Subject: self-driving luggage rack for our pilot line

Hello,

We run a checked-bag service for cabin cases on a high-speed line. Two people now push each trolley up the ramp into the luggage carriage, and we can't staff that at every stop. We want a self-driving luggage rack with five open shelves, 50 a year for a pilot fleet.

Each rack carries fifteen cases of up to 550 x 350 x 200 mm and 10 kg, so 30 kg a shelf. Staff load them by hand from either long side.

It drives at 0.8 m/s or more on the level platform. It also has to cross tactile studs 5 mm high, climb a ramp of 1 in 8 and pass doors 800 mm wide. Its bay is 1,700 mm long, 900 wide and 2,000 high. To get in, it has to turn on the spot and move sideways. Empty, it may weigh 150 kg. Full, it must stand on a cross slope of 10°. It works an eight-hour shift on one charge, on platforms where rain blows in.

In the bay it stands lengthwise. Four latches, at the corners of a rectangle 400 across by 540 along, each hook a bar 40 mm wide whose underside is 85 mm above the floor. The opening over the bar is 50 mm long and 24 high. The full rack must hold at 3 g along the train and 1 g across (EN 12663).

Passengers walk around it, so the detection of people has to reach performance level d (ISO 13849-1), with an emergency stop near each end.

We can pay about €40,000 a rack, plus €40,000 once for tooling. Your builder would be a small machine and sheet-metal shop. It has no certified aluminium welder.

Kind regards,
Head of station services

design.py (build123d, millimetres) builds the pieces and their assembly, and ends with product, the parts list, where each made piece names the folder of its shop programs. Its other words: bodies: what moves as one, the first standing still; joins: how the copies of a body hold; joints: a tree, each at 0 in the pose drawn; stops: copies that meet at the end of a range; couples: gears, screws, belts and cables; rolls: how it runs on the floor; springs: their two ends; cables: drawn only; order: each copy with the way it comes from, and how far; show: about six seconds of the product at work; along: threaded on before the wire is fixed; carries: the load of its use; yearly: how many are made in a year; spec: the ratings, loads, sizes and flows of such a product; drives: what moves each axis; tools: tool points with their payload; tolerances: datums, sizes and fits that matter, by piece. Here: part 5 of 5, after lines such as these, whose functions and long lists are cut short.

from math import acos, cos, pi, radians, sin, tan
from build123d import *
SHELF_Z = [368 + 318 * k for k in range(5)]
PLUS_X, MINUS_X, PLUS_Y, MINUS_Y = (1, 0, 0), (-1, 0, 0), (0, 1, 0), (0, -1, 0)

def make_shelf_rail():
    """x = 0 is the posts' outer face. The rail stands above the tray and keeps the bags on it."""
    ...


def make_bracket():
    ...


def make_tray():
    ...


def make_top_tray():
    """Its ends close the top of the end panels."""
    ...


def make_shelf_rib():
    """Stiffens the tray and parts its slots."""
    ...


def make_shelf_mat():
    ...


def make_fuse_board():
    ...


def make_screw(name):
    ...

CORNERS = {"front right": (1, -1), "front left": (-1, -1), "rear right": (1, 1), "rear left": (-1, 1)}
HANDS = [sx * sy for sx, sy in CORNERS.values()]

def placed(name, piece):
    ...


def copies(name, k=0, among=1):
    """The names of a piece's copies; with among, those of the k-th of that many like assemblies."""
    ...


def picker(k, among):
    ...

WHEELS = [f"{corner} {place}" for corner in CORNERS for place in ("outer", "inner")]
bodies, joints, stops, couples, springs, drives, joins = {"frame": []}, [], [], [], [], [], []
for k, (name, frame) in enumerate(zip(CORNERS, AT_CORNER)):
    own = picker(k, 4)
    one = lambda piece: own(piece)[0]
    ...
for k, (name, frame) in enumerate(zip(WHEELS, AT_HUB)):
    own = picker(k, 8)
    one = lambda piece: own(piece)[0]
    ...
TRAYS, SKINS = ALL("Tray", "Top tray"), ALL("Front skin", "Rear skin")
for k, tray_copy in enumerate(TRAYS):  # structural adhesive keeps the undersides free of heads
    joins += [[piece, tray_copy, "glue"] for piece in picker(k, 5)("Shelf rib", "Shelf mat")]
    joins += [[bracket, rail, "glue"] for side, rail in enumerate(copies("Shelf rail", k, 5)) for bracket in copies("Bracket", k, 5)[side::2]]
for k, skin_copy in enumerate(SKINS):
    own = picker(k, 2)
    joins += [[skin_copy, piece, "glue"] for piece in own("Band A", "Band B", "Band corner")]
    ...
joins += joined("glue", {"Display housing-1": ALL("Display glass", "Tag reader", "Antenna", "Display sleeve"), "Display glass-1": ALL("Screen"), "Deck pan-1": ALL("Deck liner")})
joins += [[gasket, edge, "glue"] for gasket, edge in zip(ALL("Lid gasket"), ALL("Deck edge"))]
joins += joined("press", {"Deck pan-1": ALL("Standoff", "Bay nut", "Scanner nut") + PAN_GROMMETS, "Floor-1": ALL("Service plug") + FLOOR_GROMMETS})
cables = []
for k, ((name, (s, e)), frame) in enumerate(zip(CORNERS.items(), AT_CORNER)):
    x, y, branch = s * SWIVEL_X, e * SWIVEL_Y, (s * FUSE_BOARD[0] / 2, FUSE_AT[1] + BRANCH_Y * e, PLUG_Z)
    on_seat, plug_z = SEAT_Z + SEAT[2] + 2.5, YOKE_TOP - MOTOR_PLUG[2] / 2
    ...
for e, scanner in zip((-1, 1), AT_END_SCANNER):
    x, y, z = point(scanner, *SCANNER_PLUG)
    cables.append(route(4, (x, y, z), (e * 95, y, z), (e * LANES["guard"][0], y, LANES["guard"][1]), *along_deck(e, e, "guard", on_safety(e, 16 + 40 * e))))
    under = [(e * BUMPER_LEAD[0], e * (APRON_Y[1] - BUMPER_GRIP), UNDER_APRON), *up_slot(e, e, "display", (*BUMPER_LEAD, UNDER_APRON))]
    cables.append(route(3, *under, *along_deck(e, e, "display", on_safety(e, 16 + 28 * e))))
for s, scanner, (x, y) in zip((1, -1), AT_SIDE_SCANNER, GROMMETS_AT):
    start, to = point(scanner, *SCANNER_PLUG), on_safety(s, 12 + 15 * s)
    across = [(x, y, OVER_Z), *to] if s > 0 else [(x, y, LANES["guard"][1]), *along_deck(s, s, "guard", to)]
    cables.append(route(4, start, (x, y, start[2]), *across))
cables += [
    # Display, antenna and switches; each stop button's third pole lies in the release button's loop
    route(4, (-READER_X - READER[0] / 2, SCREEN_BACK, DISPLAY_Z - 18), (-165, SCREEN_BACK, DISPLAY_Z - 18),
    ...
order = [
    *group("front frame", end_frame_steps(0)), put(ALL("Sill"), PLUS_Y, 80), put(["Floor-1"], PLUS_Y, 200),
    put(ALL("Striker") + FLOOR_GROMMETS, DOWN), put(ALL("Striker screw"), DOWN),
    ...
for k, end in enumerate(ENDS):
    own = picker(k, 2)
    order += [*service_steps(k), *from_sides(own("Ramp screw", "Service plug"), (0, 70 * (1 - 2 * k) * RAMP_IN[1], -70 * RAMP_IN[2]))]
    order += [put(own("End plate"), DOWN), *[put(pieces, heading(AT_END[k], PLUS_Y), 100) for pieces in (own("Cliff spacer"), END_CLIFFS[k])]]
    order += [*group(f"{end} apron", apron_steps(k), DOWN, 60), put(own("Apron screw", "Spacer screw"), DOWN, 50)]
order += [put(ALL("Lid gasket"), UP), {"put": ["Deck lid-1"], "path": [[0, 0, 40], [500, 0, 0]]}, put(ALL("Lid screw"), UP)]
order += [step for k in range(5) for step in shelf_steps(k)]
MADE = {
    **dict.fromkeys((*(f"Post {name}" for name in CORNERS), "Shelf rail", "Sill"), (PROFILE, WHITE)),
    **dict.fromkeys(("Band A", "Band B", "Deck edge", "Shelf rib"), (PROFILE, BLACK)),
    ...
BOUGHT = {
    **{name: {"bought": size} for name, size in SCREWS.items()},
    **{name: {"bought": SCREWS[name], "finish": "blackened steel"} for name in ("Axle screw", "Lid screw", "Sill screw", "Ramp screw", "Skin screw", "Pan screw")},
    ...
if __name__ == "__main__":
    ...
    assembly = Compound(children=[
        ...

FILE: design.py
        *placed("Fuse board", make_fuse_board()),  # Fuse board
        *placed("Board screw", make_screw("Board screw")),  # Board screw
        *placed("Tray", make_tray()),  # Tray
        *placed("Top tray", make_top_tray()),  # Top tray
        *placed("Shelf rail", make_shelf_rail()),  # Shelf rail
        *placed("Bracket", make_bracket()),  # Bracket
        *placed("Shelf rib", make_shelf_rib()),  # Shelf rib
        *placed("Shelf mat", make_shelf_mat()),  # Shelf mat
        *placed("Tongue screw", make_screw("Tongue screw")),  # Tongue screw
        *placed("Tray screw", make_screw("Tray screw")),  # Tray screw
        *placed("Tray end screw", make_screw("Tray end screw")),  # Tray end screw
        *placed("Bracket screw", make_screw("Bracket screw")),  # Bracket screw
    ])

SWIVELS = [f"{name} swivel" for name in CORNERS]
# each bogie stands square to the line from the rack's middle; its two axles miss the middle by 78, so the tyres slip 7 degrees
SPIN = {joint: 65 * hand for joint, hand in zip(SWIVELS, HANDS)}
SIDEWAYS = {joint: 90 * hand for joint, hand in zip(SWIVELS, HANDS)}

product = {
    "name": "Autonomous luggage rack robot",
    "yearly": 50,  # a pilot fleet for one rail line
    "pieces": {**{name: {"folder": name.lower().replace(" ", "_"), "material": material, "finish": finish} for name, (material, finish) in MADE.items()}, **BOUGHT},
    "bodies": bodies,
    "joins": joins,
    "joints": joints,
    "stops": stops,
    "couples": couples,
    "springs": springs,
    "drives": drives,
    "tools": [{"on": copy, "at": [0, 0, z], "payload_kg": 30} for copy, z in zip(TRAYS, SHELF_Z)],
    "carries": [{"on": picker(k, 5)("Shelf mat"), "newtons": 300} for k in range(5)],
    "rolls": {"along": PLUS_Y, "wheels": [[f"{name} wheel", *copies("Tyre", k, 8)] for k, name in enumerate(WHEELS)]},
    "tolerances": {"together": [["Yoke", "Kingpin"]]},
    "cables": cables,
    "order": order,
    "show": [
        {"move": {"roll": -700}, "seconds": 1.4},
        {"move": SPIN, "seconds": 1.3},
        {"move": SIDEWAYS, "seconds": 0.6},
        {"move": dict.fromkeys(SWIVELS, 0), "seconds": 1.7},
        {"move": {"roll": 0}, "seconds": 1.4},
    ],
    "spec": {
        "grams": 120000,
        "size": [608, 1402, 1808],
        "volts": 38.4,
        "watts": 105,  # mean over a shift: 175 driving on the level, 45 parked with the scanners asleep
        "run_hours": 8,
    },
}
